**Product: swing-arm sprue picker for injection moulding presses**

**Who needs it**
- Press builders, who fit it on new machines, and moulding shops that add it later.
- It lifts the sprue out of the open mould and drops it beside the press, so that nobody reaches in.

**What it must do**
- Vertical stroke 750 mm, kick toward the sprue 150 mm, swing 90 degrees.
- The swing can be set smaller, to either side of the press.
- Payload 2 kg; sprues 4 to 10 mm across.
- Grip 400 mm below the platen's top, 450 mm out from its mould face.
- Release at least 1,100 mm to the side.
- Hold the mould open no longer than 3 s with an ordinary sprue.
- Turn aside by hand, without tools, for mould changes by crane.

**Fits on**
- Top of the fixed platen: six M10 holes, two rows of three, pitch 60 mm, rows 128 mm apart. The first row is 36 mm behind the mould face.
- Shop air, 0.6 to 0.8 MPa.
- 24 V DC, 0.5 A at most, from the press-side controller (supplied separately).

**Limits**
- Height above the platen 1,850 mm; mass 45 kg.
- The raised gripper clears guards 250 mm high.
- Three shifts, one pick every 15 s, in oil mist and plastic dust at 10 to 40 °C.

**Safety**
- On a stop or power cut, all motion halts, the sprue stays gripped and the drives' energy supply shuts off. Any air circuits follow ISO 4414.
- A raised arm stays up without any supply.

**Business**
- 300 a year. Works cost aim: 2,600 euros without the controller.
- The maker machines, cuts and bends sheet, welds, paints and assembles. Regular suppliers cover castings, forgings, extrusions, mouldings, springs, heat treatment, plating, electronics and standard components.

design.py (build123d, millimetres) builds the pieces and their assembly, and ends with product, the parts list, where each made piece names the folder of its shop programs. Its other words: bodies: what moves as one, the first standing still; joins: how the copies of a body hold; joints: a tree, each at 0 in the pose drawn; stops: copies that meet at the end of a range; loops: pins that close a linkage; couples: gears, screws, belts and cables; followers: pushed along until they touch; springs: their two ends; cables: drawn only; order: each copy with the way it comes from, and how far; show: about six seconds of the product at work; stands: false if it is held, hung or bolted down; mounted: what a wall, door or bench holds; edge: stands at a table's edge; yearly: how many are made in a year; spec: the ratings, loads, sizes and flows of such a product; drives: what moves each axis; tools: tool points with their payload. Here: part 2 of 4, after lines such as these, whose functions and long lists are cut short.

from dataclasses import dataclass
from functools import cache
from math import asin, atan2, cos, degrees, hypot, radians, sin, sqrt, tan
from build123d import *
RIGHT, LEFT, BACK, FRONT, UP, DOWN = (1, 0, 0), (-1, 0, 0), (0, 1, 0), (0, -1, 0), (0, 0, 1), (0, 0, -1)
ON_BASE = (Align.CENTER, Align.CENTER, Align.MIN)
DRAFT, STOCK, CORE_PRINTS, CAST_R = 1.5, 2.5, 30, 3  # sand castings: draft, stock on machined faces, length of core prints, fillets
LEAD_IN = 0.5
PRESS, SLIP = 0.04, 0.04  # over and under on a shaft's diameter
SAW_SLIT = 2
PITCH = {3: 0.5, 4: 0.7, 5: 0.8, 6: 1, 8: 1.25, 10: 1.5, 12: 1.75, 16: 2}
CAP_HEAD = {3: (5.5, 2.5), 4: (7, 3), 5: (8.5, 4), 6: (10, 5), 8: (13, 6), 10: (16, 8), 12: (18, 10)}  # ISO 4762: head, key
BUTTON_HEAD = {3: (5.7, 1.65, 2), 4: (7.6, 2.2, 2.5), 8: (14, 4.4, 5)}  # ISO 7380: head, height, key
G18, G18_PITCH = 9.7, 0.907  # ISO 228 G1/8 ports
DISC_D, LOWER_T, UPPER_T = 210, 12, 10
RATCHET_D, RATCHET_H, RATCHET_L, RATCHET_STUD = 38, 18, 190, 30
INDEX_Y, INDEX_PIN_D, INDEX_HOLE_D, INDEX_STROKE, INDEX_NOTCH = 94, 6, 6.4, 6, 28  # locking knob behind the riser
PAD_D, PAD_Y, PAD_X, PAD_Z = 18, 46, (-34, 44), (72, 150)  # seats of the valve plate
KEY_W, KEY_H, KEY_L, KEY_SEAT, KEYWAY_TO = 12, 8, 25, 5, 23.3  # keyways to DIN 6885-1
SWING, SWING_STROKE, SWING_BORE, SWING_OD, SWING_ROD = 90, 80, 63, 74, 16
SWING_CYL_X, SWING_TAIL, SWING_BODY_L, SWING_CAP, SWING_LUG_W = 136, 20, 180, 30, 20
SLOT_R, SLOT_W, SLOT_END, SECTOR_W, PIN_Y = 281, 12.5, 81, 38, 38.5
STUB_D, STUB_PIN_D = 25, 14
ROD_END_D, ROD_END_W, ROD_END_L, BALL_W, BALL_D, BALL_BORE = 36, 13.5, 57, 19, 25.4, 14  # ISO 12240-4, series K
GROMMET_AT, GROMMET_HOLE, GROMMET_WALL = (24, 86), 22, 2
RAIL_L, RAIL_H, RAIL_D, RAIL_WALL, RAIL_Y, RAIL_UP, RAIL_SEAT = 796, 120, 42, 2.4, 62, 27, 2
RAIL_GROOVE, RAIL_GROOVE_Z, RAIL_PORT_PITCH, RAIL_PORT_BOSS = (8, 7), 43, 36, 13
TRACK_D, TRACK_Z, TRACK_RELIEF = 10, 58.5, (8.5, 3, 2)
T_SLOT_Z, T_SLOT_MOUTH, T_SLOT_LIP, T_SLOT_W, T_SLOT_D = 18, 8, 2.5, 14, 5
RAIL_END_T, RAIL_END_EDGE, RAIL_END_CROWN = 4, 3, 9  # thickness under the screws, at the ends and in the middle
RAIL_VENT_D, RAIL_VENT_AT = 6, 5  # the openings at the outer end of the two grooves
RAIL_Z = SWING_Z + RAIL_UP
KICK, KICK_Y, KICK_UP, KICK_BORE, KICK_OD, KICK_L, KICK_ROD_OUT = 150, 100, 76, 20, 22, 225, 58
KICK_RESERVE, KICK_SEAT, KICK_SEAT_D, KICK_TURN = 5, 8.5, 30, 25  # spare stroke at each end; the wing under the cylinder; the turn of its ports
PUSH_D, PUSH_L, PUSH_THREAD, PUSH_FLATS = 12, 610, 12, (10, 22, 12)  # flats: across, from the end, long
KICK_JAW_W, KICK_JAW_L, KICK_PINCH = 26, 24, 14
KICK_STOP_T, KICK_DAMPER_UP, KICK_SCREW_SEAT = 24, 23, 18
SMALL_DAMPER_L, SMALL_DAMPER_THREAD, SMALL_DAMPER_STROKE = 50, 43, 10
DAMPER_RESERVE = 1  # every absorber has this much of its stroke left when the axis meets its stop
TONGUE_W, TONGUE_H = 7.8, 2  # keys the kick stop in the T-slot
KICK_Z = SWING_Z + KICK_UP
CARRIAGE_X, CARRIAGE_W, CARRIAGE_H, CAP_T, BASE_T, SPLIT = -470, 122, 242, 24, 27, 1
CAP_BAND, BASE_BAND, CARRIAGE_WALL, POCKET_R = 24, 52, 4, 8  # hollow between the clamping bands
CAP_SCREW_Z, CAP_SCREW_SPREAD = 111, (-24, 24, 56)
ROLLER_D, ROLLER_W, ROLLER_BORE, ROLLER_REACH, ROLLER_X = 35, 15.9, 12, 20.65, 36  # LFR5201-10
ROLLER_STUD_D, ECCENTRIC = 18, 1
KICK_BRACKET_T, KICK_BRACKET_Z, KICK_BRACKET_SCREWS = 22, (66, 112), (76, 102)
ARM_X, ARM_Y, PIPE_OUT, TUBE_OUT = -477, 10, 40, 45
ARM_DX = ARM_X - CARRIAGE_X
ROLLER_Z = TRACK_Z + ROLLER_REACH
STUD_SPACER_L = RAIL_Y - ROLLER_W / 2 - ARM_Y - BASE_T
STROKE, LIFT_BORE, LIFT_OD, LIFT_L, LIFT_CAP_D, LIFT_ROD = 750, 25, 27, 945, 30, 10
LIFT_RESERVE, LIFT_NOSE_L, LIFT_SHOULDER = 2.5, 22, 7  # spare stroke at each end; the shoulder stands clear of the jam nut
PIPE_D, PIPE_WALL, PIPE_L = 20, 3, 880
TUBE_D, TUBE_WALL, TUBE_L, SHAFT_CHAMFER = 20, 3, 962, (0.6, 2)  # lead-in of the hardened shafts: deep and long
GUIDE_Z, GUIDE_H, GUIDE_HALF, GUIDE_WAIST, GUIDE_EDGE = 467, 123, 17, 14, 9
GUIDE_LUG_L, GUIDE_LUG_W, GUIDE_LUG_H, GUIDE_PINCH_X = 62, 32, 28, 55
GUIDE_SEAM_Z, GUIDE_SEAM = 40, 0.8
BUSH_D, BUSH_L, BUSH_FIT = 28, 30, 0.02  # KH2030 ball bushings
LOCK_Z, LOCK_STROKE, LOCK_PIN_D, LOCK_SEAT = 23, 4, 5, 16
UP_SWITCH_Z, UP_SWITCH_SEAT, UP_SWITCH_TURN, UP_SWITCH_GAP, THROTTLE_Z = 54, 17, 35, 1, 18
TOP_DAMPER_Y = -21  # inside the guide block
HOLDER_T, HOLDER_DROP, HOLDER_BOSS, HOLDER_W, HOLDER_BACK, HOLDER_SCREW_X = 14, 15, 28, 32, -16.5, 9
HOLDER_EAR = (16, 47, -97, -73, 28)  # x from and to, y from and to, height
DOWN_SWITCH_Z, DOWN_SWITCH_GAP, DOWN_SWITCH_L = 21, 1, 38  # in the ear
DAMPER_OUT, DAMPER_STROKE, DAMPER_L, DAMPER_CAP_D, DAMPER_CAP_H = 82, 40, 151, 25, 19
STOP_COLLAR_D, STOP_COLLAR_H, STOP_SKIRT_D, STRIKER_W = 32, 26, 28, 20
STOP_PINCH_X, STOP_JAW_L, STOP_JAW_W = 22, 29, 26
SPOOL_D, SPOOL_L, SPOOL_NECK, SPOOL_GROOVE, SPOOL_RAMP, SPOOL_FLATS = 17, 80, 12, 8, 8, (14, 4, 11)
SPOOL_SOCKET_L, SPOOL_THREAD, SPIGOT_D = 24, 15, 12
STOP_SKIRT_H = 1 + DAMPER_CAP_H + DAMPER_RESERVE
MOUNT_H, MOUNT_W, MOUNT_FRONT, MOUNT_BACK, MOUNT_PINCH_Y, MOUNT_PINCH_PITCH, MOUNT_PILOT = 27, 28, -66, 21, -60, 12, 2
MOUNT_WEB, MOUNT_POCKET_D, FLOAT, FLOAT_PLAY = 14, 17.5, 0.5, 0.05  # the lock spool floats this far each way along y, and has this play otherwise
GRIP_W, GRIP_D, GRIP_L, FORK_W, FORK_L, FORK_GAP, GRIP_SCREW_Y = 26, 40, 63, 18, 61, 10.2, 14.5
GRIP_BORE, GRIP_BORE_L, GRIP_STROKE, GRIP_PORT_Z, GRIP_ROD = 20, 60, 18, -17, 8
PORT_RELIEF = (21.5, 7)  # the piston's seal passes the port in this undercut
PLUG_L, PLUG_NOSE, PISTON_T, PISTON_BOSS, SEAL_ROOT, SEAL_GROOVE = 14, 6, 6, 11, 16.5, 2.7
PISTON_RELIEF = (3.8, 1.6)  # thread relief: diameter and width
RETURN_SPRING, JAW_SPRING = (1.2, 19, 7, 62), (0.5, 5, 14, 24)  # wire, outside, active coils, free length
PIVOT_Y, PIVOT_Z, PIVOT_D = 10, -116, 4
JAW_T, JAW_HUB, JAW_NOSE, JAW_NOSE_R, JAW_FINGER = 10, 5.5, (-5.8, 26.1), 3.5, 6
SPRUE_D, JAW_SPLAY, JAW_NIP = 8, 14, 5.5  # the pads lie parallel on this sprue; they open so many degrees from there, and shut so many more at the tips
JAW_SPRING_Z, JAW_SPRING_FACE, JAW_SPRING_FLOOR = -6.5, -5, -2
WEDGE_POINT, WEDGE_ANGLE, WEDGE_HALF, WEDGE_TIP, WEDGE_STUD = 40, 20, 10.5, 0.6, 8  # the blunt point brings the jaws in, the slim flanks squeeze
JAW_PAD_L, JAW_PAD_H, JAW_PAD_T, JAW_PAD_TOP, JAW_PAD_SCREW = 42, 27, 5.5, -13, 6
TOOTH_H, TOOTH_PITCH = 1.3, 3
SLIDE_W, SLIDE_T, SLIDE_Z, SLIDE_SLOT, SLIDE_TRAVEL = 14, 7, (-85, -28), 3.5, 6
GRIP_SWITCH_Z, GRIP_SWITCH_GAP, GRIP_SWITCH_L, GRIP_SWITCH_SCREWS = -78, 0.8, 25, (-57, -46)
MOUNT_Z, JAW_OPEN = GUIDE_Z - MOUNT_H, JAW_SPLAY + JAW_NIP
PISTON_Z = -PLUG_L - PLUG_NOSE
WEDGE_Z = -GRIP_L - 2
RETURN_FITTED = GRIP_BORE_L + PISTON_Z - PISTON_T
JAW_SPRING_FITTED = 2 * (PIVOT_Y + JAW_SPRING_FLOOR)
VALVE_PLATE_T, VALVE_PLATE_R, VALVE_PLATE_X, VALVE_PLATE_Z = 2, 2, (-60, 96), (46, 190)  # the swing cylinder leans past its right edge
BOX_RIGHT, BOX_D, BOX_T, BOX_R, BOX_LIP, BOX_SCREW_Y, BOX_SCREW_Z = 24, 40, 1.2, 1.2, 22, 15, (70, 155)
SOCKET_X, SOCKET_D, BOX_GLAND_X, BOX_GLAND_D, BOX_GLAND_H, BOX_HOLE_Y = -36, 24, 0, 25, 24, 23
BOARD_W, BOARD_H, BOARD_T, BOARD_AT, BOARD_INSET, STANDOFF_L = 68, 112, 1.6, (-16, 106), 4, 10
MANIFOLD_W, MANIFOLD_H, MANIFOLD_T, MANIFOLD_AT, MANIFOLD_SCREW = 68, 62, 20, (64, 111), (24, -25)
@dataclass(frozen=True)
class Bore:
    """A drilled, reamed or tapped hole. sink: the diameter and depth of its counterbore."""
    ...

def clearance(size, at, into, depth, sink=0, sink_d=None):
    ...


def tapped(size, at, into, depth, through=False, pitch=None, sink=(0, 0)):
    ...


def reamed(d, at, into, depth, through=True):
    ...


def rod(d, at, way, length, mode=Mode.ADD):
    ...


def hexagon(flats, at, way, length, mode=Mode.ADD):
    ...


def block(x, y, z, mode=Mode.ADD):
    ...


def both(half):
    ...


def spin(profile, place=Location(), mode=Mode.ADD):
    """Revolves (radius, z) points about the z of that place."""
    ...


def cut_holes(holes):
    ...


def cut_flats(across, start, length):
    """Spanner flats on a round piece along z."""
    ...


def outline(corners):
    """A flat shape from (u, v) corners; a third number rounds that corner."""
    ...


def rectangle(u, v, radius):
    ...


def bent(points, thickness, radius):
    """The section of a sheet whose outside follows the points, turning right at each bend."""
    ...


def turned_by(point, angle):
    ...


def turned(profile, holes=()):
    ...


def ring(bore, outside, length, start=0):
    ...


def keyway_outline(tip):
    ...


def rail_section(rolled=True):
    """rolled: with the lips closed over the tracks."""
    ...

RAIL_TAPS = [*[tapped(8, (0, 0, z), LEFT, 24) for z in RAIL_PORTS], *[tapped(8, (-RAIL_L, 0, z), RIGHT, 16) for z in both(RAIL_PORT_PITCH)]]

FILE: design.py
RAIL_VENTS = [Bore((RAIL_VENT_AT - RAIL_L, RAIL_GROOVE[1] - RAIL_D / 2, z), BACK, RAIL_VENT_D, RAIL_WALL, through=True) for z in both(RAIL_GROOVE_Z)]


def make_rail(rolled=True):
    with BuildPart() as part:
        extrude(Plane.YZ * rail_section(rolled), RAIL_L, dir=LEFT)
        cut_holes(RAIL_TAPS + RAIL_VENTS)
    return part.part


TRACK_L = RAIL_L - 1


def make_track():
    with BuildPart() as part:
        Cylinder(TRACK_D / 2, TRACK_L, align=ON_BASE)
    return part.part


RAIL_END_HOLES = [clearance(8, (-RAIL_END_CROWN, 0, z), RIGHT, RAIL_END_CROWN, RAIL_END_CROWN - RAIL_END_T, 15) for z in both(RAIL_PORT_PITCH)]


def rail_end_outline():
    low, high = ((-RAIL_END_EDGE, z) for z in both(RAIL_H / 2))
    with BuildSketch(Plane.XZ) as side:
        with BuildLine():
            Polyline(low, (0, low[1]), (0, high[1]), high)
            ThreePointArc(high, (-RAIL_END_CROWN, 0), low)
        make_face()
    return side.sketch


def make_rail_end():
    with BuildPart() as part:
        extrude(rail_end_outline(), RAIL_D / 2, both=True)
        cut_holes(RAIL_END_HOLES)
    return part.part


def shaft_profile(d, length, bore=0):
    """A length of hardened shaft with a lead-in at each end."""
    deep, long = SHAFT_CHAMFER
    return [(bore / 2, 0), (d / 2 - deep, 0), (d / 2, long), (d / 2, length - long), (d / 2 - deep, length), (bore / 2, length)]


PUSH_ROD_HOLE = tapped(8, (0, 0, 0), UP, PUSH_THREAD + 3)


def make_push_rod():
    with BuildPart() as part:
        spin(shaft_profile(PUSH_D, PUSH_L))
        cut_flats(*PUSH_FLATS)
        cut_holes([PUSH_ROD_HOLE])
    return part.part


ROD_Y, ROD_Z = KICK_Y - ARM_Y, KICK_Z - RAIL_Z  # the push rod, from the carriage's middle
KICK_BRACKET_BORE = reamed(PUSH_D, (-KICK_BRACKET_T, ROD_Y, ROD_Z), RIGHT, KICK_BRACKET_T)
KICK_BRACKET_HOLES = [clearance(6, (-KICK_BRACKET_T, BASE_T / 2 + 1, z), RIGHT, KICK_BRACKET_T) for z in KICK_BRACKET_SCREWS]


def pinch(size, at, into, half, sink=0):
    """A screw across a slit that lies half behind at: clear on this side, tapped on the other."""
    beyond = tuple(Vector(at) + Vector(into) * (half + SAW_SLIT / 2))
    return [clearance(size, at, into, half, sink), tapped(size, beyond, into, half - SAW_SLIT / 2, True)]


KICK_BRACKET_PINCH = pinch(6, (-KICK_BRACKET_T / 2, ROD_Y + KICK_JAW_W / 2, ROD_Z - KICK_PINCH), FRONT, KICK_JAW_W / 2)


def kick_bracket_outline():
    low, high = KICK_BRACKET_Z
    near, far, tip = ROD_Y - KICK_JAW_W / 2, ROD_Y + KICK_JAW_W / 2, ROD_Z - KICK_JAW_L
    return Plane.YZ * outline([(4, low, 2), (near, low, 6.5), (near, tip, 2), (far, tip, 2), (far, low + 18, 10), (BASE_T + 8, high, 10), (4, high, 2)])


def make_kick_bracket():
    with BuildPart() as part:
        extrude(kick_bracket_outline(), KICK_BRACKET_T, dir=LEFT)
        block((-KICK_BRACKET_T, 0), (ROD_Y - SAW_SLIT / 2, ROD_Y + SAW_SLIT / 2), (ROD_Z - KICK_JAW_L, ROD_Z), Mode.SUBTRACT)
        cut_holes([KICK_BRACKET_BORE, *KICK_BRACKET_HOLES, *KICK_BRACKET_PINCH])
    return part.part


STOP_ROD_Y, STOP_ROD_Z = KICK_Y - RAIL_Y - RAIL_D / 2, ROD_Z - T_SLOT_Z  # the push rod, from the T-slot's mouth
KICK_STOP_D = STOP_ROD_Y + 12
KICK_STOP_HOLES = [Bore((0, STOP_ROD_Y, STOP_ROD_Z), LEFT, PUSH_D + 1, KICK_STOP_T, through=True),
                   tapped(12, (0, STOP_ROD_Y, STOP_ROD_Z + KICK_DAMPER_UP), LEFT, KICK_STOP_T, True, 1)]
KICK_STOP_SCREW = clearance(6, (-KICK_STOP_T / 2, KICK_STOP_D, 0), FRONT, KICK_STOP_D, KICK_STOP_D - KICK_SCREW_SEAT)
TONGUE_GAP = Bore((-KICK_STOP_T / 2, -TONGUE_H, 0), BACK, 10, TONGUE_H, sink=(10, TONGUE_H))


def kick_stop_outline():
    top = STOP_ROD_Z + KICK_DAMPER_UP + 12
    return Plane.YZ * outline([(-TONGUE_H, -12), (KICK_STOP_D, -12, 3), (KICK_STOP_D, top, 8), (5, top, 8), (5, 42, 6.5), (0, 34), (0, 14, 6.5), (-TONGUE_H, 8)])


def make_kick_stop():
    with BuildPart() as part:
        extrude(kick_stop_outline(), KICK_STOP_T, dir=LEFT)
        for side in (-1, 1):
            block((-KICK_STOP_T, 0), (-TONGUE_H, 0), (side * TONGUE_W / 2, side * 20), Mode.SUBTRACT)
        cut_holes([*KICK_STOP_HOLES, KICK_STOP_SCREW, TONGUE_GAP])
    return part.part


# ---------------------------------------------------------------- carriage

CLAMP_SEATS = ((ARM_DX, LIFT_OD), (ARM_DX + PIPE_OUT, PIPE_D))
CAP_SCREW_PLACES = [(ARM_DX + x, z) for z in both(CAP_SCREW_Z) for x in CAP_SCREW_SPREAD]
CAP_SCREWS = [clearance(6, (x, -CAP_T, z), BACK, CAP_T - SPLIT / 2, 7) for x, z in CAP_SCREW_PLACES]
BASE_TAPS = [tapped(6, (x, SPLIT / 2, z), BACK, 15) for x, z in CAP_SCREW_PLACES]
ROLLER_PLACES = [(x, z) for z in both(ROLLER_Z) for x in both(ROLLER_X)]
ROLLER_TAPS = [tapped(6, (x - ECCENTRIC, BASE_T, z), FRONT, 12) for x, z in ROLLER_PLACES]
BRACKET_TAPS = [tapped(6, (-CARRIAGE_W / 2, BASE_T / 2 + 1, z), RIGHT, 16) for z in KICK_BRACKET_SCREWS]


def carriage_pocket(band):
    return Plane.XZ * rectangle(both(CARRIAGE_W / 2 - CARRIAGE_WALL), both(CARRIAGE_H / 2 - band), POCKET_R + 0.5)


def carriage_outline():
    return Plane.XZ * rectangle(both(CARRIAGE_W / 2), both(CARRIAGE_H / 2), 1)


def carriage_half(side, thickness, band):
    """side: -1 for the cap, 1 for the base."""
    extrude(Pos(0, side * SPLIT / 2) * carriage_outline(), thickness - SPLIT / 2, dir=(0, side, 0))
    extrude(carriage_pocket(band), thickness - CARRIAGE_WALL, dir=(0, side, 0), mode=Mode.SUBTRACT)
    for x, d in CLAMP_SEATS:
        rod(d, (x, 0, -CARRIAGE_H / 2), UP, CARRIAGE_H, Mode.SUBTRACT)


def make_carriage_cap():
    with BuildPart() as part:
        carriage_half(-1, CAP_T, CAP_BAND)
        cut_holes(CAP_SCREWS)
    return part.part


def make_carriage_base():
    with BuildPart() as part:
        carriage_half(1, BASE_T, BASE_BAND)
        cut_holes([*BASE_TAPS, *ROLLER_TAPS, *BRACKET_TAPS])
    return part.part


ROLLER_STUD_L = STUD_SPACER_L + ROLLER_W - 0.3
ROLLER_STUD = [(0, 0), (ROLLER_STUD_D / 2 - LEAD_IN, 0), (ROLLER_STUD_D / 2, LEAD_IN), (ROLLER_STUD_D / 2, STUD_SPACER_L), (ROLLER_BORE / 2 - 0.01, STUD_SPACER_L),
               (ROLLER_BORE / 2 - 0.01, ROLLER_STUD_L - LEAD_IN), (ROLLER_BORE / 2 - LEAD_IN, ROLLER_STUD_L), (0, ROLLER_STUD_L)]
ROLLER_STUD_HOLES = [Bore((-ECCENTRIC, 0, ROLLER_STUD_L), DOWN, 6.2, ROLLER_STUD_L, through=True),
                     Bore((ROLLER_STUD_D / 2, 0, STUD_SPACER_L / 2), LEFT, 4, 4)]  # a tommy bar turns the eccentric


def make_roller_stud():
    return turned(ROLLER_STUD, ROLLER_STUD_HOLES)


# ---------------------------------------------------------------- vertical arm

PIPE_TAPS = [tapped(16, (0, 0, z), way, 12, pitch=1.5) for z, way in ((0, UP), (PIPE_L, DOWN))]
TUBE_TAP = tapped(16, (0, 0, TUBE_L), DOWN, 12, pitch=1.5)


def make_air_pipe():
    with BuildPart() as part:
        with BuildSketch():
            Circle(PIPE_D / 2)
            Circle(PIPE_D / 2 - PIPE_WALL, mode=Mode.SUBTRACT)
        extrude(amount=PIPE_L)
        cut_holes(PIPE_TAPS)
    return part.part


def make_guide_tube():
    return turned(shaft_profile(TUBE_D, TUBE_L, TUBE_D - 2 * TUBE_WALL), [TUBE_TAP])


WAIST_Y = -TUBE_OUT / 2


@cache
def guide_casting():
    half, front, low, high = GUIDE_HALF, -TUBE_OUT - GUIDE_HALF, -STOCK, GUIDE_H + STOCK
    side = [(half, front, GUIDE_EDGE), (half, WAIST_Y - 8, 4), (GUIDE_WAIST, WAIST_Y - 3, 4), (GUIDE_WAIST, WAIST_Y + 3, 4), (half, WAIST_Y + 8, 4), (half, half, GUIDE_EDGE)]
    with BuildPart() as part:
        section = outline([(0, front - 0.5), *side, (0, half + 0.5), *[(-x, y, r) for x, y, r in side[::-1]]])
        extrude(Plane.XY.offset(low) * section, high - low, dir=UP)
        extrude(Plane.YZ * outline([(front - 5, low), (half + 5, low), (half + 5, high), (front - 5, high)]), half + 1, both=True, taper=DRAFT, mode=Mode.INTERSECT)
        lug = outline([(-GUIDE_LUG_W / 2 - 1, GUIDE_H - GUIDE_LUG_H - 1), (GUIDE_LUG_W / 2 + 1, GUIDE_H - GUIDE_LUG_H - 1), (GUIDE_LUG_W / 2 + 1, high + 1), (-GUIDE_LUG_W / 2 - 1, high + 1)])
        extrude(Plane.YZ * lug, GUIDE_LUG_L, dir=RIGHT, taper=DRAFT)
        fillet([e for e in part.edges().group_by(Axis.X)[-1] if e.bounding_box().size.Z > 1], 5)
        seam = outline([(GUIDE_SEAM - half, GUIDE_SEAM_Z), (-half - GUIDE_SEAM, GUIDE_SEAM_Z + GUIDE_SEAM), (-half - GUIDE_SEAM, GUIDE_SEAM_Z - GUIDE_SEAM)])
        extrude(Plane.XZ * seam, -front, both=True, mode=Mode.SUBTRACT)
    return part.part


BUSH_BORE = reamed(BUSH_D - BUSH_FIT, (0, -TUBE_OUT, GUIDE_H), DOWN, GUIDE_H)
PIPE_BORE = reamed(PIPE_D, (PIPE_OUT, 0, GUIDE_H), DOWN, GUIDE_LUG_H + 1)
LIFT_NOSE = tapped(22, (0, 0, GUIDE_H), DOWN, LIFT_NOSE_L - 2, pitch=1.5)
SPOOL_BORE = Bore((0, 0, GUIDE_H), DOWN, SPOOL_D + 1, GUIDE_H, through=True)
HOLDER_TAPS = [tapped(5, (x, WAIST_Y, GUIDE_H), DOWN, 13) for x in both(HOLDER_SCREW_X)]
GUIDE_PINCH = pinch(5, (GUIDE_PINCH_X, GUIDE_LUG_W / 2, GUIDE_H - GUIDE_LUG_H / 2), FRONT, GUIDE_LUG_W / 2, 6)
LOCK_TAP = tapped(12, (0, GUIDE_HALF + 0.5, LOCK_Z), FRONT, GUIDE_HALF - 4, True, 1, (16, GUIDE_HALF + 0.5 - LOCK_SEAT))
UP_SWITCH_MOUTH = UP_SWITCH_SEAT + 9  # the switch looks at the lock spool, aslant past the air pipe
UP_SWITCH_TAP = tapped(8, (*turned_by((UP_SWITCH_MOUTH, 0), -UP_SWITCH_TURN), UP_SWITCH_Z), (*turned_by((-1, 0), -UP_SWITCH_TURN), 0), UP_SWITCH_MOUTH - 7, True, 1,
                       (14, UP_SWITCH_MOUTH - UP_SWITCH_SEAT))
TOP_DAMPER_TAP = tapped(12, (0, TOP_DAMPER_Y, 0), UP, SMALL_DAMPER_THREAD + DAMPER_RESERVE + 2, pitch=1, sink=(13, 26))
TOP_DAMPER_DEPTH = SMALL_DAMPER_L + DAMPER_RESERVE
TOP_DAMPER_SEAT = Bore(TOP_DAMPER_TAP.at, UP, TOP_DAMPER_TAP.core, TOP_DAMPER_DEPTH, sink=(TOP_DAMPER_TAP.core, TOP_DAMPER_DEPTH))  # its tail is screwed up against this floor
DRIVER_HOLE = Bore((0, TOP_DAMPER_Y, GUIDE_H), DOWN, 8, GUIDE_H - TOP_DAMPER_DEPTH, through=True)  # reaches the slot in that absorber's tail
THROTTLE_TAP = tapped(4, (GUIDE_HALF, 0, THROTTLE_Z), LEFT, GUIDE_HALF - 7, True)


def make_guide_block():
    with BuildPart() as part:
        add(guide_casting())
        block(both(100), both(100), (-2 * STOCK, 0), Mode.SUBTRACT)
        block(both(100), both(100), (GUIDE_H, GUIDE_H + 2 * STOCK), Mode.SUBTRACT)
        block((PIPE_OUT, GUIDE_LUG_L), both(SAW_SLIT / 2), (GUIDE_H - GUIDE_LUG_H - 2, GUIDE_H), Mode.SUBTRACT)
        cut_holes([BUSH_BORE, PIPE_BORE, LIFT_NOSE, SPOOL_BORE, *HOLDER_TAPS, *GUIDE_PINCH, LOCK_TAP, UP_SWITCH_TAP, THROTTLE_TAP, TOP_DAMPER_TAP, TOP_DAMPER_SEAT, DRIVER_HOLE])
    return part.part


HOLDER_SCREWS = [clearance(5, (x, WAIST_Y, HOLDER_T), DOWN, HOLDER_T) for x in both(HOLDER_SCREW_X)]
HOLDER_HOLES = [Bore((0, -TUBE_OUT, HOLDER_T), DOWN, TUBE_D + 2, HOLDER_T, through=True),
                tapped(20, (0, -DAMPER_OUT, HOLDER_T), DOWN, HOLDER_T + HOLDER_DROP, True, 1.5)]
DOWN_SWITCH_TAP = tapped(8, (HOLDER_EAR[1], -DAMPER_OUT, DOWN_SWITCH_Z), LEFT, HOLDER_EAR[1] - HOLDER_EAR[0], True, 1)  # the switch looks at the absorber's cap, pressed home


def holder_outline():
    x0, x1, y0, y1, ear_h = HOLDER_EAR
    half = HOLDER_W / 2
    return outline([(-half, HOLDER_BACK, 3), (-half, y0, HOLDER_BOSS / 2), (x1, y0, 2), (x1, y1, 2), (half, y1, 6.5), (half, HOLDER_BACK, 3)])


def holder_ear():
    return rectangle(HOLDER_EAR[:2], HOLDER_EAR[2:4], 2)


def make_damper_holder():
    with BuildPart() as part:
        extrude(holder_outline(), HOLDER_T, dir=UP)
        extrude(holder_ear(), HOLDER_EAR[4], dir=UP)
        rod(HOLDER_BOSS, (0, -DAMPER_OUT, 0), DOWN, HOLDER_DROP)
        cut_holes([*HOLDER_SCREWS, *HOLDER_HOLES, DOWN_SWITCH_TAP])
    return part.part


STOP_COLLAR_BORE = reamed(TUBE_D, (0, 0, -STOP_SKIRT_H), UP, STOP_SKIRT_H + STOP_COLLAR_H)
STOP_COLLAR_PINCH = pinch(6, (STOP_PINCH_X, -STOP_JAW_W / 2, STOP_COLLAR_H / 2), BACK, STOP_JAW_W / 2)


def stop_collar_outline():
    """The striker, in front, covers most of the absorber's cap; the clamp's jaws point to the side."""
    reach, half = DAMPER_OUT - TUBE_OUT, STOP_JAW_W / 2
    with BuildSketch() as plan:
        Circle(STOP_COLLAR_D / 2)
        add(outline([(0, -half), (STOP_JAW_L, -half, 2), (STOP_JAW_L, half, 2), (0, half)]))
        with Locations((0, -reach / 2)):
            SlotCenterToCenter(reach, STRIKER_W, 90)
        fillet([plan.vertices().sort_by_distance((x, y, 0))[0] for x, y in ((-STRIKER_W / 2, -half), (STRIKER_W / 2, -half), (STRIKER_W / 2, half))], 6.5)
    return plan.sketch


def make_stop_collar():
    with BuildPart() as part:
        extrude(stop_collar_outline(), STOP_COLLAR_H, dir=UP)
        rod(STOP_SKIRT_D, (0, 0, 0), DOWN, STOP_SKIRT_H)  # lands on the damper holder
        block((0, STOP_JAW_L), both(SAW_SLIT / 2), (-STOP_SKIRT_H, STOP_COLLAR_H), Mode.SUBTRACT)
        cut_holes([STOP_COLLAR_BORE, *STOP_COLLAR_PINCH])
    return part.part


# The spool is also the floating joint between the piston rod and the gripper mount.
# The rod's plain shank is a close fit in its socket, which keeps bending off the rod's thread.
SPOOL_GROOVE_TOP, SPIGOT_L = LOCK_Z + LOCK_PIN_D / 2 + 1.5, MOUNT_WEB + FLOAT_PLAY
SPOOL = [(0, -SPIGOT_L), (SPIGOT_D / 2 - 0.3, -SPIGOT_L), (SPIGOT_D / 2, 0.3 - SPIGOT_L), (SPIGOT_D / 2, 0), (SPOOL_D / 2, 0),
         (SPOOL_D / 2, SPOOL_GROOVE_TOP - SPOOL_GROOVE), (SPOOL_NECK / 2, SPOOL_GROOVE_TOP - SPOOL_GROOVE), (SPOOL_NECK / 2, SPOOL_GROOVE_TOP),
         (SPOOL_D / 2, SPOOL_GROOVE_TOP), (SPOOL_D / 2, SPOOL_L - SPOOL_RAMP), (SPOOL_NECK / 2, SPOOL_L), (0, SPOOL_L)]
SPOOL_SOCKET = reamed(LIFT_ROD, (0, 0, SPOOL_L), DOWN, SPOOL_SOCKET_L, False)
SPOOL_HOLE = tapped(8, (0, 0, SPOOL_L - SPOOL_SOCKET_L), DOWN, SPOOL_THREAD + 3)
SPIGOT_HOLE = tapped(8, (0, 0, -SPIGOT_L), UP, 17)


def make_lock_spool():
    with BuildPart() as part:
        spin(SPOOL)
        cut_flats(*SPOOL_FLATS)
        cut_holes([SPOOL_SOCKET, SPOOL_HOLE, SPIGOT_HOLE])
    return part.part


# ---------------------------------------------------------------- gripper

MOUNT_BORE = reamed(TUBE_D, (0, -TUBE_OUT, MOUNT_H), DOWN, MOUNT_H)
MOUNT_POCKET = Bore((0, 0, 0), UP, MOUNT_POCKET_D, MOUNT_H - MOUNT_WEB, sink=(MOUNT_POCKET_D, MOUNT_H - MOUNT_WEB))  # for the floating joint's screw
MOUNT_RECESS = Bore((0, 0, 0), UP, GRIP_BORE, MOUNT_PILOT, sink=(GRIP_BORE, MOUNT_PILOT))
MOUNT_SCREWS = [clearance(4, (0, y, MOUNT_H), DOWN, MOUNT_H, 5) for y in both(GRIP_SCREW_Y)]
MOUNT_PINCH = [hole for z in both(MOUNT_PINCH_PITCH / 2) for hole in pinch(4, (MOUNT_W / 2, MOUNT_PINCH_Y, MOUNT_H / 2 + z), LEFT, MOUNT_W / 2, 5)]


def mount_outline():
    half = MOUNT_W / 2
    return outline([(-half, MOUNT_FRONT, 1.5), (half, MOUNT_FRONT, 1.5), (half, MOUNT_BACK, 6), (-half, MOUNT_BACK, 6)])


def spigot_slot():
    with BuildSketch() as slot:
        SlotCenterToCenter(2 * FLOAT, SPIGOT_D + FLOAT_PLAY, 90)
    return slot.sketch


def make_gripper_mount():
    with BuildPart() as part:
        extrude(mount_outline(), MOUNT_H, dir=UP)
        extrude(spigot_slot(), MOUNT_H, dir=UP, mode=Mode.SUBTRACT)
        block(both(SAW_SLIT / 2), (MOUNT_FRONT, -TUBE_OUT), (0, MOUNT_H), Mode.SUBTRACT)
        cut_holes([MOUNT_BORE, MOUNT_POCKET, MOUNT_RECESS, *MOUNT_SCREWS, *MOUNT_PINCH])
    return part.part


GRIP_CYLINDER = reamed(GRIP_BORE, (0, 0, 0), DOWN, GRIP_BORE_L, False)
GRIP_ROD_HOLE = Bore((0, 0, -GRIP_BORE_L), DOWN, GRIP_ROD, GRIP_L - GRIP_BORE_L + 3, through=True)
GRIP_TAPS = [tapped(4, (0, y, 0), DOWN, 11) for y in both(GRIP_SCREW_Y)]
GRIP_PORT = tapped(5, (0, -GRIP_D / 2, GRIP_PORT_Z), BACK, GRIP_D / 2 - 7, True)
GRIP_VENT = Bore((0, GRIP_D / 2, 5 - GRIP_BORE_L), FRONT, 2, GRIP_D / 2 - 7, through=True)
GRIP_SWITCH_TAPS = [tapped(3, (0, -GRIP_D / 2, z), BACK, 6) for z in GRIP_SWITCH_SCREWS]
PIVOT_HOLES = [reamed(PIVOT_D - 0.03, (FORK_W / 2, y, PIVOT_Z), LEFT, FORK_W) for y in both(PIVOT_Y)]


def gripper_body_outline():
    tip = -GRIP_L - FORK_L
    side = [(GRIP_W / 2, 0), (GRIP_W / 2, 6 - GRIP_L), (FORK_W / 2, -GRIP_L - 2, 6), (FORK_W / 2, tip), (FORK_GAP / 2, tip), (FORK_GAP / 2, -GRIP_L, 4.4)]
    return Plane.XZ * outline([*side, *[(-c[0], *c[1:]) for c in side[::-1]]])


def make_gripper_body():
    with BuildPart() as part:
        extrude(gripper_body_outline(), GRIP_D / 2, both=True)
        rod(PORT_RELIEF[0], (0, 0, GRIP_PORT_Z - PORT_RELIEF[1] / 2), UP, PORT_RELIEF[1], Mode.SUBTRACT)
        cut_holes([GRIP_CYLINDER, GRIP_ROD_HOLE, *GRIP_TAPS, GRIP_PORT, GRIP_VENT, *GRIP_SWITCH_TAPS, *PIVOT_HOLES])
    return part.part


def sealed_land(top, bottom):
    """The rim of a piston or plug, downward, with the groove for a 16 x 2 O-ring."""
    rim, middle = GRIP_BORE / 2 - SLIP, (top + bottom) / 2
    return [(rim - LEAD_IN, top), (rim, top - LEAD_IN), (rim, middle + SEAL_GROOVE / 2), (SEAL_ROOT / 2, middle + SEAL_GROOVE / 2),
            (SEAL_ROOT / 2, middle - SEAL_GROOVE / 2), (rim, middle - SEAL_GROOVE / 2), (rim, bottom + LEAD_IN), (rim - LEAD_IN, bottom)]


PLUG = [(0, MOUNT_PILOT), *sealed_land(MOUNT_PILOT, -PLUG_L), (4, -PLUG_L), (4, PISTON_Z), (0, PISTON_Z)]
PISTON_STOP = GRIP_STROKE - GRIP_BORE_L
PISTON = [(0, PISTON_Z), *sealed_land(PISTON_Z, PISTON_Z - PISTON_T), (PISTON_BOSS / 2, PISTON_Z - PISTON_T), (PISTON_BOSS / 2, PISTON_STOP),
          (GRIP_ROD / 2 - 0.08, PISTON_STOP), (GRIP_ROD / 2 - 0.08, WEDGE_Z), (PISTON_RELIEF[0] / 2, WEDGE_Z),
          (PISTON_RELIEF[0] / 2, WEDGE_Z - PISTON_RELIEF[1]), (2.5, WEDGE_Z - PISTON_RELIEF[1]),
          (2.5, WEDGE_Z - WEDGE_STUD + LEAD_IN), (2, WEDGE_Z - WEDGE_STUD), (0, WEDGE_Z - WEDGE_STUD)]
PISTON_KEY_HOLES = [Bore((0, y, PISTON_Z), DOWN, 2.5, 2.5) for y in both(5.5)]  # for a pin spanner


def make_gripper_plug():
    return turned(PLUG)


def make_gripper_piston():
    return turned(PISTON, PISTON_KEY_HOLES)


WEDGE_TAP = tapped(5, (0, 0, 0), DOWN, WEDGE_STUD + 1)


def wedge_flank(angle, turn, stroke):
    """The slope of a flank that touches a jaw's nose at that turn of the jaw and stroke of the piston, and its half width at the wedge's top."""
    y, z = turned_by(JAW_NOSE, -turn)
    slope = tan(radians(angle))
    return slope, PIVOT_Y + y - JAW_NOSE_R / cos(radians(angle)) + (WEDGE_Z - stroke - PIVOT_Z - z) * slope


def wedge_outline():
    (blunt, blunt_half), (slim, slim_half) = wedge_flank(WEDGE_POINT, 0, 0), wedge_flank(WEDGE_ANGLE, JAW_OPEN, GRIP_STROKE)
    knee = (slim_half - blunt_half) / (blunt - slim)
    side = [(WEDGE_HALF, 0), (WEDGE_HALF, (WEDGE_HALF - slim_half) / slim), (slim_half + knee * slim, knee, 6), (WEDGE_TIP, (WEDGE_TIP - blunt_half) / blunt)]
    return Plane.YZ * outline([*side, *[(-c[0], *c[1:]) for c in side[::-1]]])


def make_wedge():
    with BuildPart() as part:
        extrude(wedge_outline(), GRIP_ROD / 2, both=True)
        cut_holes([WEDGE_TAP])
    return part.part


def when_open(y, z):
    """Where a point of the jaw, as it holds a sprue, lies in the open one."""
    return turned_by((y, z), JAW_SPLAY)


JAW_SEAT = SPRUE_D / 2 + JAW_PAD_T - PIVOT_Y

JAW_BACK = JAW_SEAT + JAW_FINGER
JAW_TIP = JAW_PAD_TOP - JAW_PAD_H
JAW_PAD_Z = JAW_PAD_TOP - JAW_PAD_H / 2
JAW_PIVOT = reamed(PIVOT_D + 0.1, (JAW_T / 2, 0, 0), LEFT, JAW_T)
JAW_SPRING_SEAT = Bore((0, JAW_SPRING_FACE, JAW_SPRING_Z), BACK, 6, JAW_SPRING_FLOOR - JAW_SPRING_FACE, sink=(6, JAW_SPRING_FLOOR - JAW_SPRING_FACE))
JAW_PAD_SCREWS = [clearance(3, (0, *when_open(JAW_BACK, JAW_PAD_Z + z)), (0, *when_open(-1, 0)), JAW_FINGER) for z in both(JAW_PAD_SCREW)]


def jaw_outline():
    nose_y, nose_z = JAW_NOSE
    with BuildSketch(Plane.YZ) as side:
        add(outline([(JAW_SPRING_FACE, -10.5), (*when_open(JAW_SEAT, JAW_PAD_TOP + 2.5), 2.1), when_open(JAW_SEAT, JAW_TIP), (*when_open(JAW_BACK, JAW_TIP), 2),
                     (*when_open(JAW_BACK, JAW_PAD_TOP - 2), 5), (JAW_HUB + 1, 0, 8), (nose_y + JAW_NOSE_R - 0.2, nose_z + 0.8), (nose_y - JAW_NOSE_R + 0.8, nose_z - 1), (JAW_SPRING_FACE, 0)]))
        with Locations(JAW_NOSE):
            Circle(JAW_NOSE_R)
    return side.sketch


def make_jaw():
    with BuildPart() as part:
        extrude(jaw_outline(), JAW_T / 2, both=True)
        cut_holes([JAW_PIVOT, JAW_SPRING_SEAT, *JAW_PAD_SCREWS])
    return part.part


JAW_PAD_TAPS = [tapped(3, (0, y, JAW_PAD_T), DOWN, JAW_PAD_T, True) for y in both(JAW_PAD_SCREW)]
JAW_PAD_X = (-JAW_T / 2, JAW_PAD_L - JAW_T / 2)
# V-grooves both ways leave diamond teeth, which bite against the kick's pull and against the load's weight.
CROSS_CUTS, LONG_CUTS = ([start + k * TOOTH_PITCH for k in range(length // TOOTH_PITCH + 1)] for start, length in ((JAW_PAD_X[0], JAW_PAD_L), (-JAW_PAD_H / 2, JAW_PAD_H)))


def jaw_pad_outline():
    return rectangle(JAW_PAD_X, both(JAW_PAD_H / 2), 3)


def make_jaw_pad():
    with BuildPart() as part:
        extrude(jaw_pad_outline(), JAW_PAD_T, dir=UP)
        for plane, cuts in ((Plane.YZ, LONG_CUTS), (Plane.XZ, CROSS_CUTS)):
            with BuildSketch(plane):
                with Locations(*[(u, JAW_PAD_T) for u in cuts]):
                    RegularPolygon(TOOTH_H, 4)
            extrude(amount=JAW_PAD_L, both=True, mode=Mode.SUBTRACT)
        cut_holes(JAW_PAD_TAPS)
    return part.part


SLIDE_TAP = tapped(5, (0, -SLIDE_T, GRIP_SWITCH_Z), BACK, SLIDE_T, True, 0.5)


def slide_slot():
    low, high = GRIP_SWITCH_SCREWS
    with BuildSketch(Plane.XZ) as slot:
        with Locations((0, (low + high) / 2)):
            SlotCenterToCenter(high - low + SLIDE_TRAVEL, SLIDE_SLOT, 90)
    return slot.sketch


def make_switch_slide():
    with BuildPart() as part:
        block(both(SLIDE_W / 2), (-SLIDE_T, 0), SLIDE_Z)
        extrude(slide_slot(), SLIDE_T, dir=FRONT, mode=Mode.SUBTRACT)
        cut_holes([SLIDE_TAP])
    return part.part


def make_return_spring():
    wire, outside = RETURN_SPRING[:2]
    return ring(outside - 2 * wire, outside, RETURN_FITTED)


def make_jaw_spring():
    wire, outside = JAW_SPRING[:2]
    return ring(outside - 2 * wire, outside, JAW_SPRING_FITTED)


# ---------------------------------------------------------------- valve plate, junction box and board

BOARD_HOLES = [(x, y) for x in both(BOARD_W / 2 - BOARD_INSET) for y in both(BOARD_H / 2 - BOARD_INSET)]
PLATE_SCREWS = [clearance(5, (x, VALVE_PLATE_T, z), FRONT, VALVE_PLATE_T) for x in PAD_X for z in PAD_Z]
STANDOFF_HOLES = [Bore((BOARD_AT[0] + x, 0, BOARD_AT[1] + z), BACK, 4.2, VALVE_PLATE_T, through=True) for x, z in BOARD_HOLES]
MANIFOLD_NUTS = [Bore((MANIFOLD_AT[0] + x, 0, MANIFOLD_AT[1] + MANIFOLD_SCREW[1]), BACK, 5.4, VALVE_PLATE_T, through=True) for x in both(MANIFOLD_SCREW[0])]
BOX_NUTS = [Bore((VALVE_PLATE_X[0] + VALVE_PLATE_T, BOX_SCREW_Y, z), LEFT, 5.4, VALVE_PLATE_T, through=True) for z in BOX_SCREW_Z]
ROOF_HOLES = [Bore((x, BOX_HOLE_Y, VALVE_PLATE_Z[1]), DOWN, d + 0.4, VALVE_PLATE_T, through=True) for x, d in ((SOCKET_X, SOCKET_D), (BOX_GLAND_X, BOX_GLAND_D))]
PLATE_BEND = VALVE_PLATE_T + VALVE_PLATE_R
ROOF_X = (VALVE_PLATE_X[0] + PLATE_BEND + 2, BOX_RIGHT - 0.3)
LIP_Z = (VALVE_PLATE_Z[0], VALVE_PLATE_Z[1] - PLATE_BEND - 2)


def make_valve_plate():
    (left, right), (low, high) = VALVE_PLATE_X, VALVE_PLATE_Z
    with BuildPart() as part:
        block((left + PLATE_BEND, right), (0, VALVE_PLATE_T), (low, high - PLATE_BEND))
        extrude(Plane.YZ.offset(ROOF_X[0]) * bent([(0, high - 2 * PLATE_BEND), (0, high), (BOX_D, high)], VALVE_PLATE_T, VALVE_PLATE_R), ROOF_X[1] - ROOF_X[0], dir=RIGHT)
        extrude(Plane.XY.offset(LIP_Z[0]) * bent([(left + 2 * PLATE_BEND, 0), (left, 0), (left, BOX_LIP)], VALVE_PLATE_T, VALVE_PLATE_R), LIP_Z[1] - LIP_Z[0], dir=UP)
        cut_holes([*PLATE_SCREWS, *STANDOFF_HOLES, *MANIFOLD_NUTS, *BOX_NUTS, *ROOF_HOLES])
    return part.part


BOX_LEFT, BOX_BACK, BOX_BEND = VALVE_PLATE_X[0] - BOX_T, BOX_D + 0.3 + BOX_T, BOX_T + BOX_R
BOX_SECTION = ((BOX_LEFT, 0), (BOX_LEFT, BOX_BACK), (BOX_RIGHT + BOX_T, BOX_BACK), (BOX_RIGHT + BOX_T, VALVE_PLATE_T + 0.5))
BOX_FLOOR_X = (BOX_LEFT + BOX_BEND + 1.5, BOX_RIGHT + BOX_T - BOX_BEND - 1.5)
BOX_FLOOR_Z = VALVE_PLATE_Z[0] - BOX_BEND
BOX_SCREWS = [clearance(4, (BOX_LEFT, BOX_SCREW_Y, z), RIGHT, BOX_T) for z in BOX_SCREW_Z]


def make_box_cover():
    low, high = VALVE_PLATE_Z
    with BuildPart() as part:
        extrude(Plane.XY.offset(low) * bent(BOX_SECTION, BOX_T, BOX_R), high - low, dir=UP)
        floor = bent([(BOX_BACK, low + BOX_BEND), (BOX_BACK, BOX_FLOOR_Z), (0, BOX_FLOOR_Z)], BOX_T, BOX_R)
        extrude(Plane.YZ.offset(BOX_FLOOR_X[0]) * floor, BOX_FLOOR_X[1] - BOX_FLOOR_X[0], dir=RIGHT)
        cut_holes(BOX_SCREWS)
    return part.part


def make_junction_board():
    with BuildPart() as part:
        with BuildSketch():
            Rectangle(BOARD_W, BOARD_H)
            with Locations(*BOARD_HOLES):
                Circle(1.6, mode=Mode.SUBTRACT)
        extrude(amount=BOARD_T)
    return part.part


# ---------------------------------------------------------------- standard parts

def shank(d, length):
    tip = min(0.6, 0.12 * d)
    return [(0, -length), (d / 2 - tip, -length), (d / 2, tip - length), (d / 2, 0)]


@cache
def cap_screw(d, length):
    head, key = CAP_HEAD[d]
    with BuildPart() as part:
        spin([*shank(d, length), (head / 2, 0), (head / 2, 0.9 * d), (head / 2 - 0.09 * d, d), (0, d)])
        hexagon(key, (0, 0, d), DOWN, 0.55 * d, Mode.SUBTRACT)
    return part.part


@cache
def button_screw(d, length):
    head, height, key = BUTTON_HEAD[d]
    with BuildPart() as part:
        spin([*shank(d, length), (head / 2, 0), (head / 2, 0.15 * height), (0.45 * head, 0.4 * height), (0.62 * key, height), (0, height)])
        hexagon(key, (0, 0, height), DOWN, 0.6 * height, Mode.SUBTRACT)
    return part.part


def chamfered_hexagon(flats, height):
    hexagon(flats, (0, 0, 0), UP, height)
    spin([(flats / 2, height), (flats, height), (flats, height - 0.4 * flats)], mode=Mode.SUBTRACT)


@cache
def m6_bolt(length):
    with BuildPart() as part:
        chamfered_hexagon(10, 4)
        spin([*shank(6, length), (0, 0)])
    return part.part


@cache
def nut(d, flats, height):
    with BuildPart() as part:
        chamfered_hexagon(flats, height)
        rod(d, (0, 0, 0), UP, height, Mode.SUBTRACT)
    return part.part


def make_crank_nut():
    with BuildPart() as part:
        add(nut(12, 18, 10.8))
        spin([(6, 10.8), (8.4, 10.8), (7.2, 14.4), (6, 14.4)])  # nylon insert
    return part.part


def set_screw(d, length):
    with BuildPart() as part:
        spin([*shank(d, length), (0, 0)])
        hexagon(d / 2, (0, 0, 0), DOWN, 0.5 * d, Mode.SUBTRACT)
    return part.part


def stud(d, length):
    return turned([*shank(d, length), (0, 0)])


def pin(d, length):
    c = 0.1 * d
    return turned([(0, 0), (d / 2 - c, 0), (d / 2, c), (d / 2, length - c), (d / 2 - c, length), (0, length)])


def stepped(*steps, start=0, holes=()):
    """A round part from (diameter, height of its top) steps."""
    tops = [start, *[z for d, z in steps]]
    return turned([(0, start), *[(d / 2, z) for (d, top), low in zip(steps, tops) for z in (low, top)], (0, tops[-1])], holes)


def bearing_ring(bore, outside, length):
    c = 0.5
    return turned([(bore / 2, c), (bore / 2 + c, 0), (outside / 2 - c, 0), (outside / 2, c), (outside / 2, length - c), (outside / 2 - c, length), (bore / 2 + c, length), (bore / 2, length - c)])


def make_o_ring():
    with BuildPart() as part:
        Torus(GRIP_BORE / 2 - 1, 1)
    return part.part


def make_clinch_nut():
    return turned([(2, -0.9), (2.7, -0.9), (2.7, 0), (3.95, 0), (3.95, 2), (2, 2)])


def make_grommet(wall, hole):
    bore, seat, lip = hole / 2 - GROMMET_WALL, hole / 2, hole / 2 + 2
    return turned([(bore, -2), (lip, -2), (lip, 0), (seat, 0), (seat, wall), (lip, wall), (lip, wall + 2), (bore, wall + 2)])


def make_tube_bush():
    bore, squeeze = TUBE_D / 2 - TUBE_WALL, 0.25
    return turned([(bore - 1, -1), (bore + 2, -1), (bore + 2, 0), (bore + squeeze, 0), (bore + squeeze, 7), (bore - 0.3, 8), (bore - 1, 8)])


def make_key():
    with BuildPart() as part:
        extrude(keyway_outline(Location()), KEY_H, dir=UP)
        block((-2 * KEY_L, -KEY_L), both(KEY_W), (0, KEY_H), Mode.SUBTRACT)
    return part.part


def circlip(bore, outside, thickness, gap):
    with BuildPart() as part:
        add(ring(bore, outside, thickness))
        block((0, outside), both(gap / 2), (0, thickness), Mode.SUBTRACT)
    return part.part


T_NUT_HOLE = tapped(6, (0, 0, 0), DOWN, T_SLOT_D - 0.6, True)


def make_t_nut():
    with BuildPart() as part:
        block(both(11), both(T_SLOT_W / 2 - 0.6), (-T_NUT_HOLE.depth, 0))
        cut_holes([T_NUT_HOLE])
    return part.part


def make_roller():
    half, rim, root = ROLLER_W / 2, ROLLER_D / 2, ROLLER_REACH
    with BuildPart() as part:
        spin([(9.6, 0.2), (rim - 0.5, 0.2), (rim, 0.7), (rim, ROLLER_W - 0.7), (rim - 0.5, ROLLER_W - 0.2), (9.6, ROLLER_W - 0.2)])
        with Locations((0, 0, half)):
            Torus(root + 0.1, TRACK_D / 2 + 0.1, mode=Mode.SUBTRACT)
    return part.part


def make_ratchet_screw():
    return stepped((16, 0), (RATCHET_D, 9), (RATCHET_D - 8, RATCHET_H - 2), (RATCHET_D - 2, RATCHET_H), start=-RATCHET_STUD)


def make_ratchet_handle():
    with BuildPart() as part:
        add(ring(RATCHET_D - 7.9, RATCHET_D, RATCHET_H - 11.2, 9.1))
        block(both(9), (RATCHET_D / 2 - 3, RATCHET_L - 80), (9.1, RATCHET_H - 2.1))
        rod(20, (0, RATCHET_L - 85, 12.5), BACK, 85)
    return part.part


INDEX_THREAD = LOWER_T - 0.5


def make_index_body():
    with BuildPart() as part:
        rod(12, (0, 0, 0), DOWN, INDEX_THREAD)
        hexagon(14, (0, 0, 0), UP, 6)
        rod(INDEX_PIN_D + 0.04, (0, 0, -INDEX_THREAD), UP, INDEX_THREAD + 6, Mode.SUBTRACT)
        rod(8, (0, 0, -8), UP, 3 + INDEX_STROKE, Mode.SUBTRACT)
    return part.part


def make_index_pin():
    tip, pin_r = -INDEX_THREAD - INDEX_STROKE, INDEX_PIN_D / 2
    return turned([(0, tip), (pin_r - 0.6, tip), (pin_r, tip + 0.6), (pin_r, -8), (3.97, -8), (3.97, -5), (pin_r, -5), (pin_r, 6.2),
                   (7, 6.2), (7, 16), (12.5, 20), (12.5, 25), (10, 28), (0, 28)])


def make_clamp_lever():
    with BuildPart() as part:
        spin([*shank(6, 25), (6, 0), (6, 7), (8, 9), (7, 24), (0, 24)])
        extrude(Plane.XZ * outline([(0, 13), (62, 26, 3), (62, 33, 3), (0, 23)]), 4, both=True)
    return part.part


# ---------------------------------------------------------------- cylinders, absorbers, switches and fittings

def port(at, into, size=G18, depth=6.5):
    return Bore(at, into, size, depth, "tap", True, pitch=G18_PITCH if size == G18 else PITCH[size])


def thread_of(hole):
    return {"male": False, "d": hole.d, "pitch": hole.pitch, "from": list(hole.at), "to": list(Vector(hole.at) + Vector(hole.into) * hole.depth)}


def male(d, pitch, start, end):
    return {"male": True, "d": d, "pitch": pitch, "from": [0, 0, start], "to": [0, 0, end]}


def port_bosses(ports):
    for hole in ports:
        rod(hole.d + 5, hole.at, hole.into, 7)


SWING_TOP = SWING_TAIL + SWING_BODY_L
SWING_PISTON = (SWING_TAIL + SWING_CAP - 1, SWING_TAIL + SWING_CAP + 21)
SWING_PORT_WAY = Vector(cos(radians(60)), sin(radians(60)), 0)
SWING_PORTS = [port(tuple(SWING_PORT_WAY * (SWING_OD / 2 + 0.5) + Vector(0, 0, z)), tuple(-SWING_PORT_WAY)) for z in (SWING_TAIL + 16, SWING_TOP - 16)]
SWING_ROD_TOP, SWING_ROD_THREAD = SLOT_R - ROD_END_L + 20, 31
SWITCH_RAIL, SWING_SWITCH_Z = SWING_OD / 2 + 4, (68, 142)
SWITCH_RAIL_TAPS = [tapped(3, (SWITCH_RAIL, 0, z), LEFT, 7, True) for z in SWING_SWITCH_Z]


def make_swing_barrel():
    rim, low, high = SWING_OD / 2, SWING_TAIL + SWING_CAP, SWING_TOP - SWING_CAP
    with BuildPart() as part:
        spin([(0, SWING_TAIL - 3), (17, SWING_TAIL - 3), (17, SWING_TAIL), (rim - 2, SWING_TAIL), (rim, SWING_TAIL + 2), (rim, low - 0.6), (rim - 0.6, low), (rim, low + 0.6),
              (rim, high - 0.6), (rim - 0.6, high), (rim, high + 0.6), (rim, SWING_TOP - 2), (rim - 2, SWING_TOP), (17, SWING_TOP), (17, SWING_TOP + 8),
              (SWING_ROD / 2 + 0.03, SWING_TOP + 8), (SWING_ROD / 2 + 0.03, SWING_PISTON[1] + SWING_STROKE), (SWING_BORE / 2, SWING_PISTON[1] + SWING_STROKE),
              (SWING_BORE / 2, SWING_PISTON[0]), (0, SWING_PISTON[0])])
        extrude(Plane.YZ * outline([(-14, SWING_TAIL - 2), (-14, -14, 13.9), (14, -14, 13.9), (14, SWING_TAIL - 2)]), SWING_LUG_W / 2, both=True)
        cut_holes([reamed(STUB_PIN_D, (-SWING_LUG_W / 2, 0, 0), RIGHT, SWING_LUG_W)])
        for hole in SWING_PORTS:  # cushion needles
            hexagon(11, (0, 2 - rim, hole.at[2]), FRONT, 4.5)
            rod(6, (0, -rim, hole.at[2]), FRONT, 6)
        port_bosses(SWING_PORTS)
        block((rim - 1, SWITCH_RAIL), both(4), (low + 4, high - 4))
        cut_holes(SWING_PORTS + SWITCH_RAIL_TAPS)
    return part.part


def make_swing_rod():
    return stepped((SWING_BORE - 0.06, SWING_PISTON[1]), (SWING_ROD, SWING_ROD_TOP - SWING_ROD_THREAD), (14, SWING_ROD_TOP), start=SWING_PISTON[0])


ROD_END_THREAD = tapped(14, (0, 0, -ROD_END_L), UP, 25, True, 1.5)


def make_rod_end():
    with BuildPart() as part:
        rod(ROD_END_D, (-ROD_END_W / 2, 0, 0), RIGHT, ROD_END_W)
        spin([(0, -ROD_END_L), (11, -ROD_END_L), (11, 8 - ROD_END_L), (10, 9 - ROD_END_L), (10, -24), (6.5, -14), (0, -14)])
        Sphere(BALL_D / 2 + 0.03, rotation=(0, 90, 0), mode=Mode.SUBTRACT)
        cut_holes([ROD_END_THREAD])
    return part.part


def make_rod_end_ball():
    with BuildPart() as part:
        Sphere(BALL_D / 2)
        Box(BALL_D, BALL_D, BALL_W, mode=Mode.INTERSECT)
        Cylinder(BALL_BORE / 2, BALL_D, mode=Mode.SUBTRACT)
    return part.part


KICK_PISTON = (26 + KICK_RESERVE - KICK_L, 38 + KICK_RESERVE - KICK_L)
KICK_PORTS = [port((0, -15, z), BACK) for z in (-13, 13 - KICK_L)]


def make_kick_barrel():
    with BuildPart() as part:
        add(stepped((28, 28 - KICK_L), (KICK_OD, -28), (28, 0), (20, 18), start=-KICK_L))
        port_bosses(KICK_PORTS)
        rod(KICK_BORE, (0, 0, KICK_PISTON[0] - KICK_RESERVE), UP, KICK_PISTON[1] - KICK_PISTON[0] + KICK + 2 * KICK_RESERVE, Mode.SUBTRACT)
        rod(8.06, (0, 0, 18), DOWN, 60, Mode.SUBTRACT)
        cut_holes(KICK_PORTS)
    return part.part


def make_kick_rod():
    with BuildPart() as part:
        add(stepped((KICK_BORE - 0.06, KICK_PISTON[1]), (8, KICK_ROD_OUT), start=KICK_PISTON[0]))
        cut_flats(6, KICK_ROD_OUT - 27, 5)
    return part.part


LIFT_PISTON = (50 + STROKE, 75 + STROKE)
LIFT_ROD_END = SPOOL_L - SPOOL_SOCKET_L - SPOOL_THREAD - GUIDE_H
LIFT_PORTS = [port((0, 16, z), FRONT) for z in (LIFT_SHOULDER + 24, LIFT_L - 22)]


def make_lift_barrel():
    with BuildPart() as part:
        add(stepped((22, LIFT_SHOULDER), (LIFT_CAP_D, LIFT_SHOULDER + 36), (LIFT_OD, LIFT_L - 40), (LIFT_CAP_D, LIFT_L), (16, LIFT_L + 14), start=LIFT_SHOULDER - LIFT_NOSE_L))
        port_bosses(LIFT_PORTS)
        rod(LIFT_BORE, (0, 0, LIFT_PISTON[0] - STROKE - LIFT_RESERVE), UP, LIFT_PISTON[1] - LIFT_PISTON[0] + STROKE + 2 * LIFT_RESERVE, Mode.SUBTRACT)
        rod(LIFT_ROD + 0.06, (0, 0, -20), UP, 80, Mode.SUBTRACT)
        rod(10, (0, -LIFT_CAP_D / 2, LIFT_L - 10), BACK, 6, Mode.SUBTRACT)  # cushion needle
        cut_holes(LIFT_PORTS)
    return part.part


def make_lift_rod():
    with BuildPart() as part:
        add(stepped((8, LIFT_ROD_END + SPOOL_THREAD), (LIFT_ROD - 0.02, LIFT_PISTON[0]), (LIFT_BORE - 0.06, LIFT_PISTON[1]), start=LIFT_ROD_END))
        cut_flats(8, SPOOL_L - GUIDE_H + 8, 6)
    return part.part


LOCK_L, LOCK_TIP = 30, SPOOL_NECK / 2 + 0.5 - LOCK_SEAT


def make_lock_cylinder():
    with BuildPart() as part:
        add(stepped((12, 0), (15, LOCK_L), start=-7))
        rod(8, (0, 0, LOCK_L - 8), RIGHT, 16)
        rod(LOCK_PIN_D + 0.06, (0, 0, -7), UP, LOCK_L + 7, Mode.SUBTRACT)
        rod(10, (0, 0, 8), UP, 5 + LOCK_STROKE, Mode.SUBTRACT)
    return part.part


def make_lock_pin():
    with BuildPart() as part:
        add(stepped((LOCK_PIN_D, 8), (9.94, 13), (LOCK_PIN_D, LOCK_L + 4), start=LOCK_TIP))
        with Locations((0, 0, LOCK_L + 11)):
            Torus(8, 1.2, rotation=(90, 0, 0))  # pull ring
    return part.part


def make_arm_damper():
    with BuildPart() as part:
        add(stepped((12, -DAMPER_L - 15), (18, -DAMPER_L - 2), (15, -DAMPER_L), (18, -52), (20, 0), start=-DAMPER_L - 18))
        with Locations((0, 0, -DAMPER_L - 15)):
            with PolarLocations(9.4, 12):
                Cylinder(1, 8, align=ON_BASE, mode=Mode.SUBTRACT)  # flutes of the adjusting dial
        rod(10.06, (0, 0, 0), DOWN, 12, Mode.SUBTRACT)
        rod(14, (0, 0, -12), DOWN, DAMPER_STROKE + 8, Mode.SUBTRACT)
    return part.part


def make_arm_damper_rod():
    cap, top = DAMPER_STROKE + 1, DAMPER_STROKE + 1 + DAMPER_CAP_H
    return turned([(0, -20), (6.97, -20), (6.97, -12), (5, -12), (5, cap), (9, cap), (DAMPER_CAP_D / 2, cap + 4), (DAMPER_CAP_D / 2, top - 7), (9.5, top - 7), (9.5, top - 1), (8.5, top), (0, top)])


def make_small_damper():
    with BuildPart() as part:
        add(stepped((10, -SMALL_DAMPER_THREAD), (12, 0), start=-SMALL_DAMPER_L))
        block(both(5), both(0.6), (-SMALL_DAMPER_L, 1.5 - SMALL_DAMPER_L), Mode.SUBTRACT)
        rod(4.06, (0, 0, 0), DOWN, 8, Mode.SUBTRACT)
        rod(8, (0, 0, -8), DOWN, SMALL_DAMPER_STROKE + 5, Mode.SUBTRACT)
    return part.part


def make_small_damper_rod():
    return stepped((7.94, -8), (4, SMALL_DAMPER_STROKE), start=-13)


REED_T, REED_W, REED_L = 7, 10, 24
REED_HOLE = clearance(3, (REED_T, 0, 0), LEFT, REED_T)


def make_reed_switch():
    with BuildPart() as part:
        block((0, REED_T), both(REED_W / 2), both(REED_L / 2))
        cut_holes([REED_HOLE])
    return part.part


def switch_band(barrel):
    """The steel strap round a barrel and the switch on its +x side."""
    with BuildPart() as part:
        with BuildSketch():
            with BuildSketch(mode=Mode.PRIVATE) as held:
                Circle(barrel / 2)
                add(outline([(0, -barrel / 2 + 1), (barrel / 2 - 4, -barrel / 2 + 3), (barrel / 2 + REED_T, -REED_W / 2), (barrel / 2 + REED_T, REED_W / 2), (barrel / 2 - 4, barrel / 2 - 3), (0, barrel / 2 - 1)]))
            offset(held.sketch, 0.4)
            add(held.sketch, mode=Mode.SUBTRACT)
        extrude(amount=4, both=True)
    return part.part


UP_SWITCH_NOSE = UP_SWITCH_SEAT - SPOOL_D / 2 - UP_SWITCH_GAP


def make_up_switch():
    with BuildPart() as part:
        add(stepped((8, 0), (12, 8), start=-UP_SWITCH_NOSE))
        block(both(6), both(5), (8, 36))
    return part.part


def make_down_switch():
    return stepped((8, DOWN_SWITCH_L))


def make_grip_switch():
    return stepped((5, GRIP_SWITCH_L))
